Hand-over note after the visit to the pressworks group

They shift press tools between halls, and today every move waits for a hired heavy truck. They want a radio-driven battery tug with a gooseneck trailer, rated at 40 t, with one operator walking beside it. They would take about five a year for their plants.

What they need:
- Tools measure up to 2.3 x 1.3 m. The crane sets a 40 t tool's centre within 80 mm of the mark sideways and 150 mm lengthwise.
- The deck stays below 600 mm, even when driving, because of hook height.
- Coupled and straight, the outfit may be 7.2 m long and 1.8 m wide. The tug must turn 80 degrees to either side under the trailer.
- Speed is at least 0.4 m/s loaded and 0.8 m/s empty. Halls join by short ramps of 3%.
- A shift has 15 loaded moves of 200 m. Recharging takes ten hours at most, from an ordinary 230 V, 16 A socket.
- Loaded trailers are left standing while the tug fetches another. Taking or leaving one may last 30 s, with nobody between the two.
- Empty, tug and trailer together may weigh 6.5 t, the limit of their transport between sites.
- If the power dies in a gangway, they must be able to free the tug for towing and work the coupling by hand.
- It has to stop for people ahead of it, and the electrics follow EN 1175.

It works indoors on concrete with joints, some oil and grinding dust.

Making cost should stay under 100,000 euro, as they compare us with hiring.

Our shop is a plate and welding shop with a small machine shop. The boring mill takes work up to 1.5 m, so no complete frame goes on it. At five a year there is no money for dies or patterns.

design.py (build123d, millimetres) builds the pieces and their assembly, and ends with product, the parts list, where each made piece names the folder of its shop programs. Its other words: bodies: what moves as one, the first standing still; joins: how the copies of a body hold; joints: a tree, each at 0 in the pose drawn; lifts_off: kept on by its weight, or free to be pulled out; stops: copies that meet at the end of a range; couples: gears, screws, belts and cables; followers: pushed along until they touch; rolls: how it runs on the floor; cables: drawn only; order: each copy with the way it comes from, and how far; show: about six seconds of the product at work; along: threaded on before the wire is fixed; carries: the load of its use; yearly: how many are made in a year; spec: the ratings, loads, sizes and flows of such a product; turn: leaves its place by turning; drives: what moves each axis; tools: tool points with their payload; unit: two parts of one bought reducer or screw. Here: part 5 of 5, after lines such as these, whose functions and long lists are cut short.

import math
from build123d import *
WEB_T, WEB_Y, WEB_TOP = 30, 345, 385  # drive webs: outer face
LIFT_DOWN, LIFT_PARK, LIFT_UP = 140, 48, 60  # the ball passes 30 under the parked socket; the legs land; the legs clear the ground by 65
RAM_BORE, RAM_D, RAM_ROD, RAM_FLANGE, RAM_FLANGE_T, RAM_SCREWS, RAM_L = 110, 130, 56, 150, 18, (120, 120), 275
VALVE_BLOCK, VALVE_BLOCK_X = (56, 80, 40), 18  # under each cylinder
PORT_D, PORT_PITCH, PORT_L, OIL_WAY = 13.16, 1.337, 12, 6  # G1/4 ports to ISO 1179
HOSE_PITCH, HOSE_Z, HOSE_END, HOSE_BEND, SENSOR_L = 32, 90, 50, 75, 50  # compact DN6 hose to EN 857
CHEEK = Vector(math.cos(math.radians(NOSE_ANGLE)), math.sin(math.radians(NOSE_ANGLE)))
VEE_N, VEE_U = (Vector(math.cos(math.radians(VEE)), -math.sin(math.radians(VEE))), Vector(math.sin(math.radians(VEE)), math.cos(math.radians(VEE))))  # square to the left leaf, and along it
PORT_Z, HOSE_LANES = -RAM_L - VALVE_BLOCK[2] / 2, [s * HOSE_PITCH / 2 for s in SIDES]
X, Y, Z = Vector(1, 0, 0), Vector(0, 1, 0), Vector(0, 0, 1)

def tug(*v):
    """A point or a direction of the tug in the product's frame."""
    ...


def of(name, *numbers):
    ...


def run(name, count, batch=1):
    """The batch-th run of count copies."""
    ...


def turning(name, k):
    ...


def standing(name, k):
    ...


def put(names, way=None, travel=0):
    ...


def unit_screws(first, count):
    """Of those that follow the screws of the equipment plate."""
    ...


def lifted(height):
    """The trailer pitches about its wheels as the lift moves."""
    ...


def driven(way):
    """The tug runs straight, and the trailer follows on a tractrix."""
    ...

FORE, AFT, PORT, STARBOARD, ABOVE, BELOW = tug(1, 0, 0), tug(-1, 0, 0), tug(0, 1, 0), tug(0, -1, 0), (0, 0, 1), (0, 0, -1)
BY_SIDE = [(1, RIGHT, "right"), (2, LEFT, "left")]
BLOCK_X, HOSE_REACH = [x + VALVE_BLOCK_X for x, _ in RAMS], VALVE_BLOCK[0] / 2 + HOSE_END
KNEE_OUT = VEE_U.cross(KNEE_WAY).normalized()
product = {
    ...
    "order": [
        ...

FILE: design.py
        {"put": ["@scanner"], "path": [[0, 0, 250], tug(-17, 0, 0), [0, 0, 310]]}, put(run("Bracket screw", 2), ABOVE, 40),
        put("Battery-1", ABOVE, 560), *[put(run(name, 2, k), way, 50) for k, way in ((1, PORT), (2, STARBOARD)) for name in ("Battery clamp", "Clamp screw")],
        put("Main fuse-1", ABOVE, 100), put(unit_screws(9, 2), ABOVE, 100),
        # The leads are drawn through the lid's slots and plugged in before it goes down
        put("Board lid-1", ABOVE, 60), put(of("Board screw", 3, 4, 5, 6), ABOVE, 20), put(["Signal entry-1", "Power entry-1"], ABOVE, 20), put("Light pipe-1", ABOVE, 40),
        put("Nose hood-1", FORE, 350), put(run("Hood screw", 2), FORE, 30), *[put(run("Hood screw", 2, k + 1), tug(CHEEK.Y, s * CHEEK.X, 0), 30) for k, s, _ in BY_SIDE],
        put(["Front seal-1", "Rear seal-1"], ABOVE, 80), put(["Front cover-1", "Rear cover-1"], ABOVE, 80), put(run("Handle", 6), ABOVE, 40), put(run("Cover screw", 14), ABOVE, 30),
        # Trailer: rockers and axle plates are welded on mandrels through their bores; neck and deck upside down, ribs first and the knee last
        *[{"group": f"{side} rocker", "steps": [
            put(of("Rocker end", 2 * k - 1)), put(run("Rocker web", 2, k) + of("Middle web", k), X, 30), put(of("Rocker end", 2 * k), X, 30), put(of("Rocker bush", 2 * k - 1), -X, 40), put(of("Rocker bush", 2 * k), X, 40),
            *[put(turning("Trailer", w) + standing("Trailer", w), BELOW, 330) for w in range(4 * k - 3, 4 * k + 1)], put(run("Wheel spacer", 6, k), BELOW, 250),
            put(of("Trailer axle", k), Y * -s, 670), put(of("Keeper", k), BELOW, 110), put(run("Keeper screw", 2, k), Y * -s, 40)]} for k, s, side in BY_SIDE],
        {"group": "neck", "steps": [
            put("Neck top-1"), *[put(names, BELOW, 650) for names in ("Riser back-1", "Socket boss-1", "Neck web-1", run("Riser rib", 2), run("Front diaphragm", 2) + run("Rear diaphragm", 2), run("Neck side", 2),
                                                                      "Neck tip-1", "Neck bottom-1", "Riser floor-1")],
            *[put(of(name, k), (way.X, s * way.Y, way.Z), 80) for name, way in (("Riser front", VEE_N), ("Knee plate", KNEE_OUT)) for k, s, _ in BY_SIDE]]},
        {"group": "trailer", "steps": [
            put("Deck plate-1"), *[put(names, BELOW, 220) for names in ("Keel tube-1", "Tail tube-1", run("Edge tube", 2), run("Axle plate", 4), run("Rocker stop", 8), run("Main tube", 2),
                                                                        run("Cross member", 6) + run("Outrigger", 6))],
            put(run("Tube cap", 2), -X, 20), put("@neck", X, 50), *[put([f"Gusset-{k}", *run("Lashing ring", 2, k)], Y * s, 100) for k, s, _ in BY_SIDE], put("Deck bar-1", ABOVE, 60),
            *[put(run(name, 2), BELOW, 30) for name in ("Leg plate", "Leg", "Leg sole")], put("Ball socket-1", BELOW, 90), put("Socket screw-1", BELOW, 130),
            *[put(f"@{side} rocker", BELOW, 220) for _, _, side in BY_SIDE], put(run("Thrust washer", 4), BELOW, 320), put(run("Rocker shim", 4), BELOW, 320),
            put(of("Rocker pin", 1, 3), -X, 80), put(of("Rocker pin", 2, 4), X, 80), put(run("Pin screw", 4), BELOW, 50)]},
        put("@trailer", ABOVE, 700),
    ],
    "show": [
        {"move": lifted(-LIFT_PARK), "seconds": 0.8},
        {"move": lifted(LIFT_UP), "seconds": 1},
        {"move": driven(2500), "seconds": 1.4},
        {"move": {**driven(0), "castor fork": 180}, "seconds": 1.2},
        {"move": driven(-2500), "seconds": 1.2},
        {"move": {**driven(0), "castor fork": 0}, "seconds": 1.2},
        {"move": lifted(0), "seconds": 0.5},
    ],
    "spec": {"grams": 5500000,
             "volts": 48, "watts": 12500,
             "work": [{"drive": "lift", "by": "fluid", "out": "lift", "travel": LIFT_DOWN + LIFT_UP, "newtons": 133000, "rated": 165000}],  # the most that the load sensors let it lift
             "flows": [{"of": "oil", "bar": 90, "in": tug(x - VALVE_BLOCK[0] / 2 + PORT_L + 3, HOSE_LANES[0], HOSE_Z), "out": tug(x - VALVE_BLOCK_X, 0, WEB_TOP - RAM_L + 40), "bore": OIL_WAY} for x in BLOCK_X]},
}
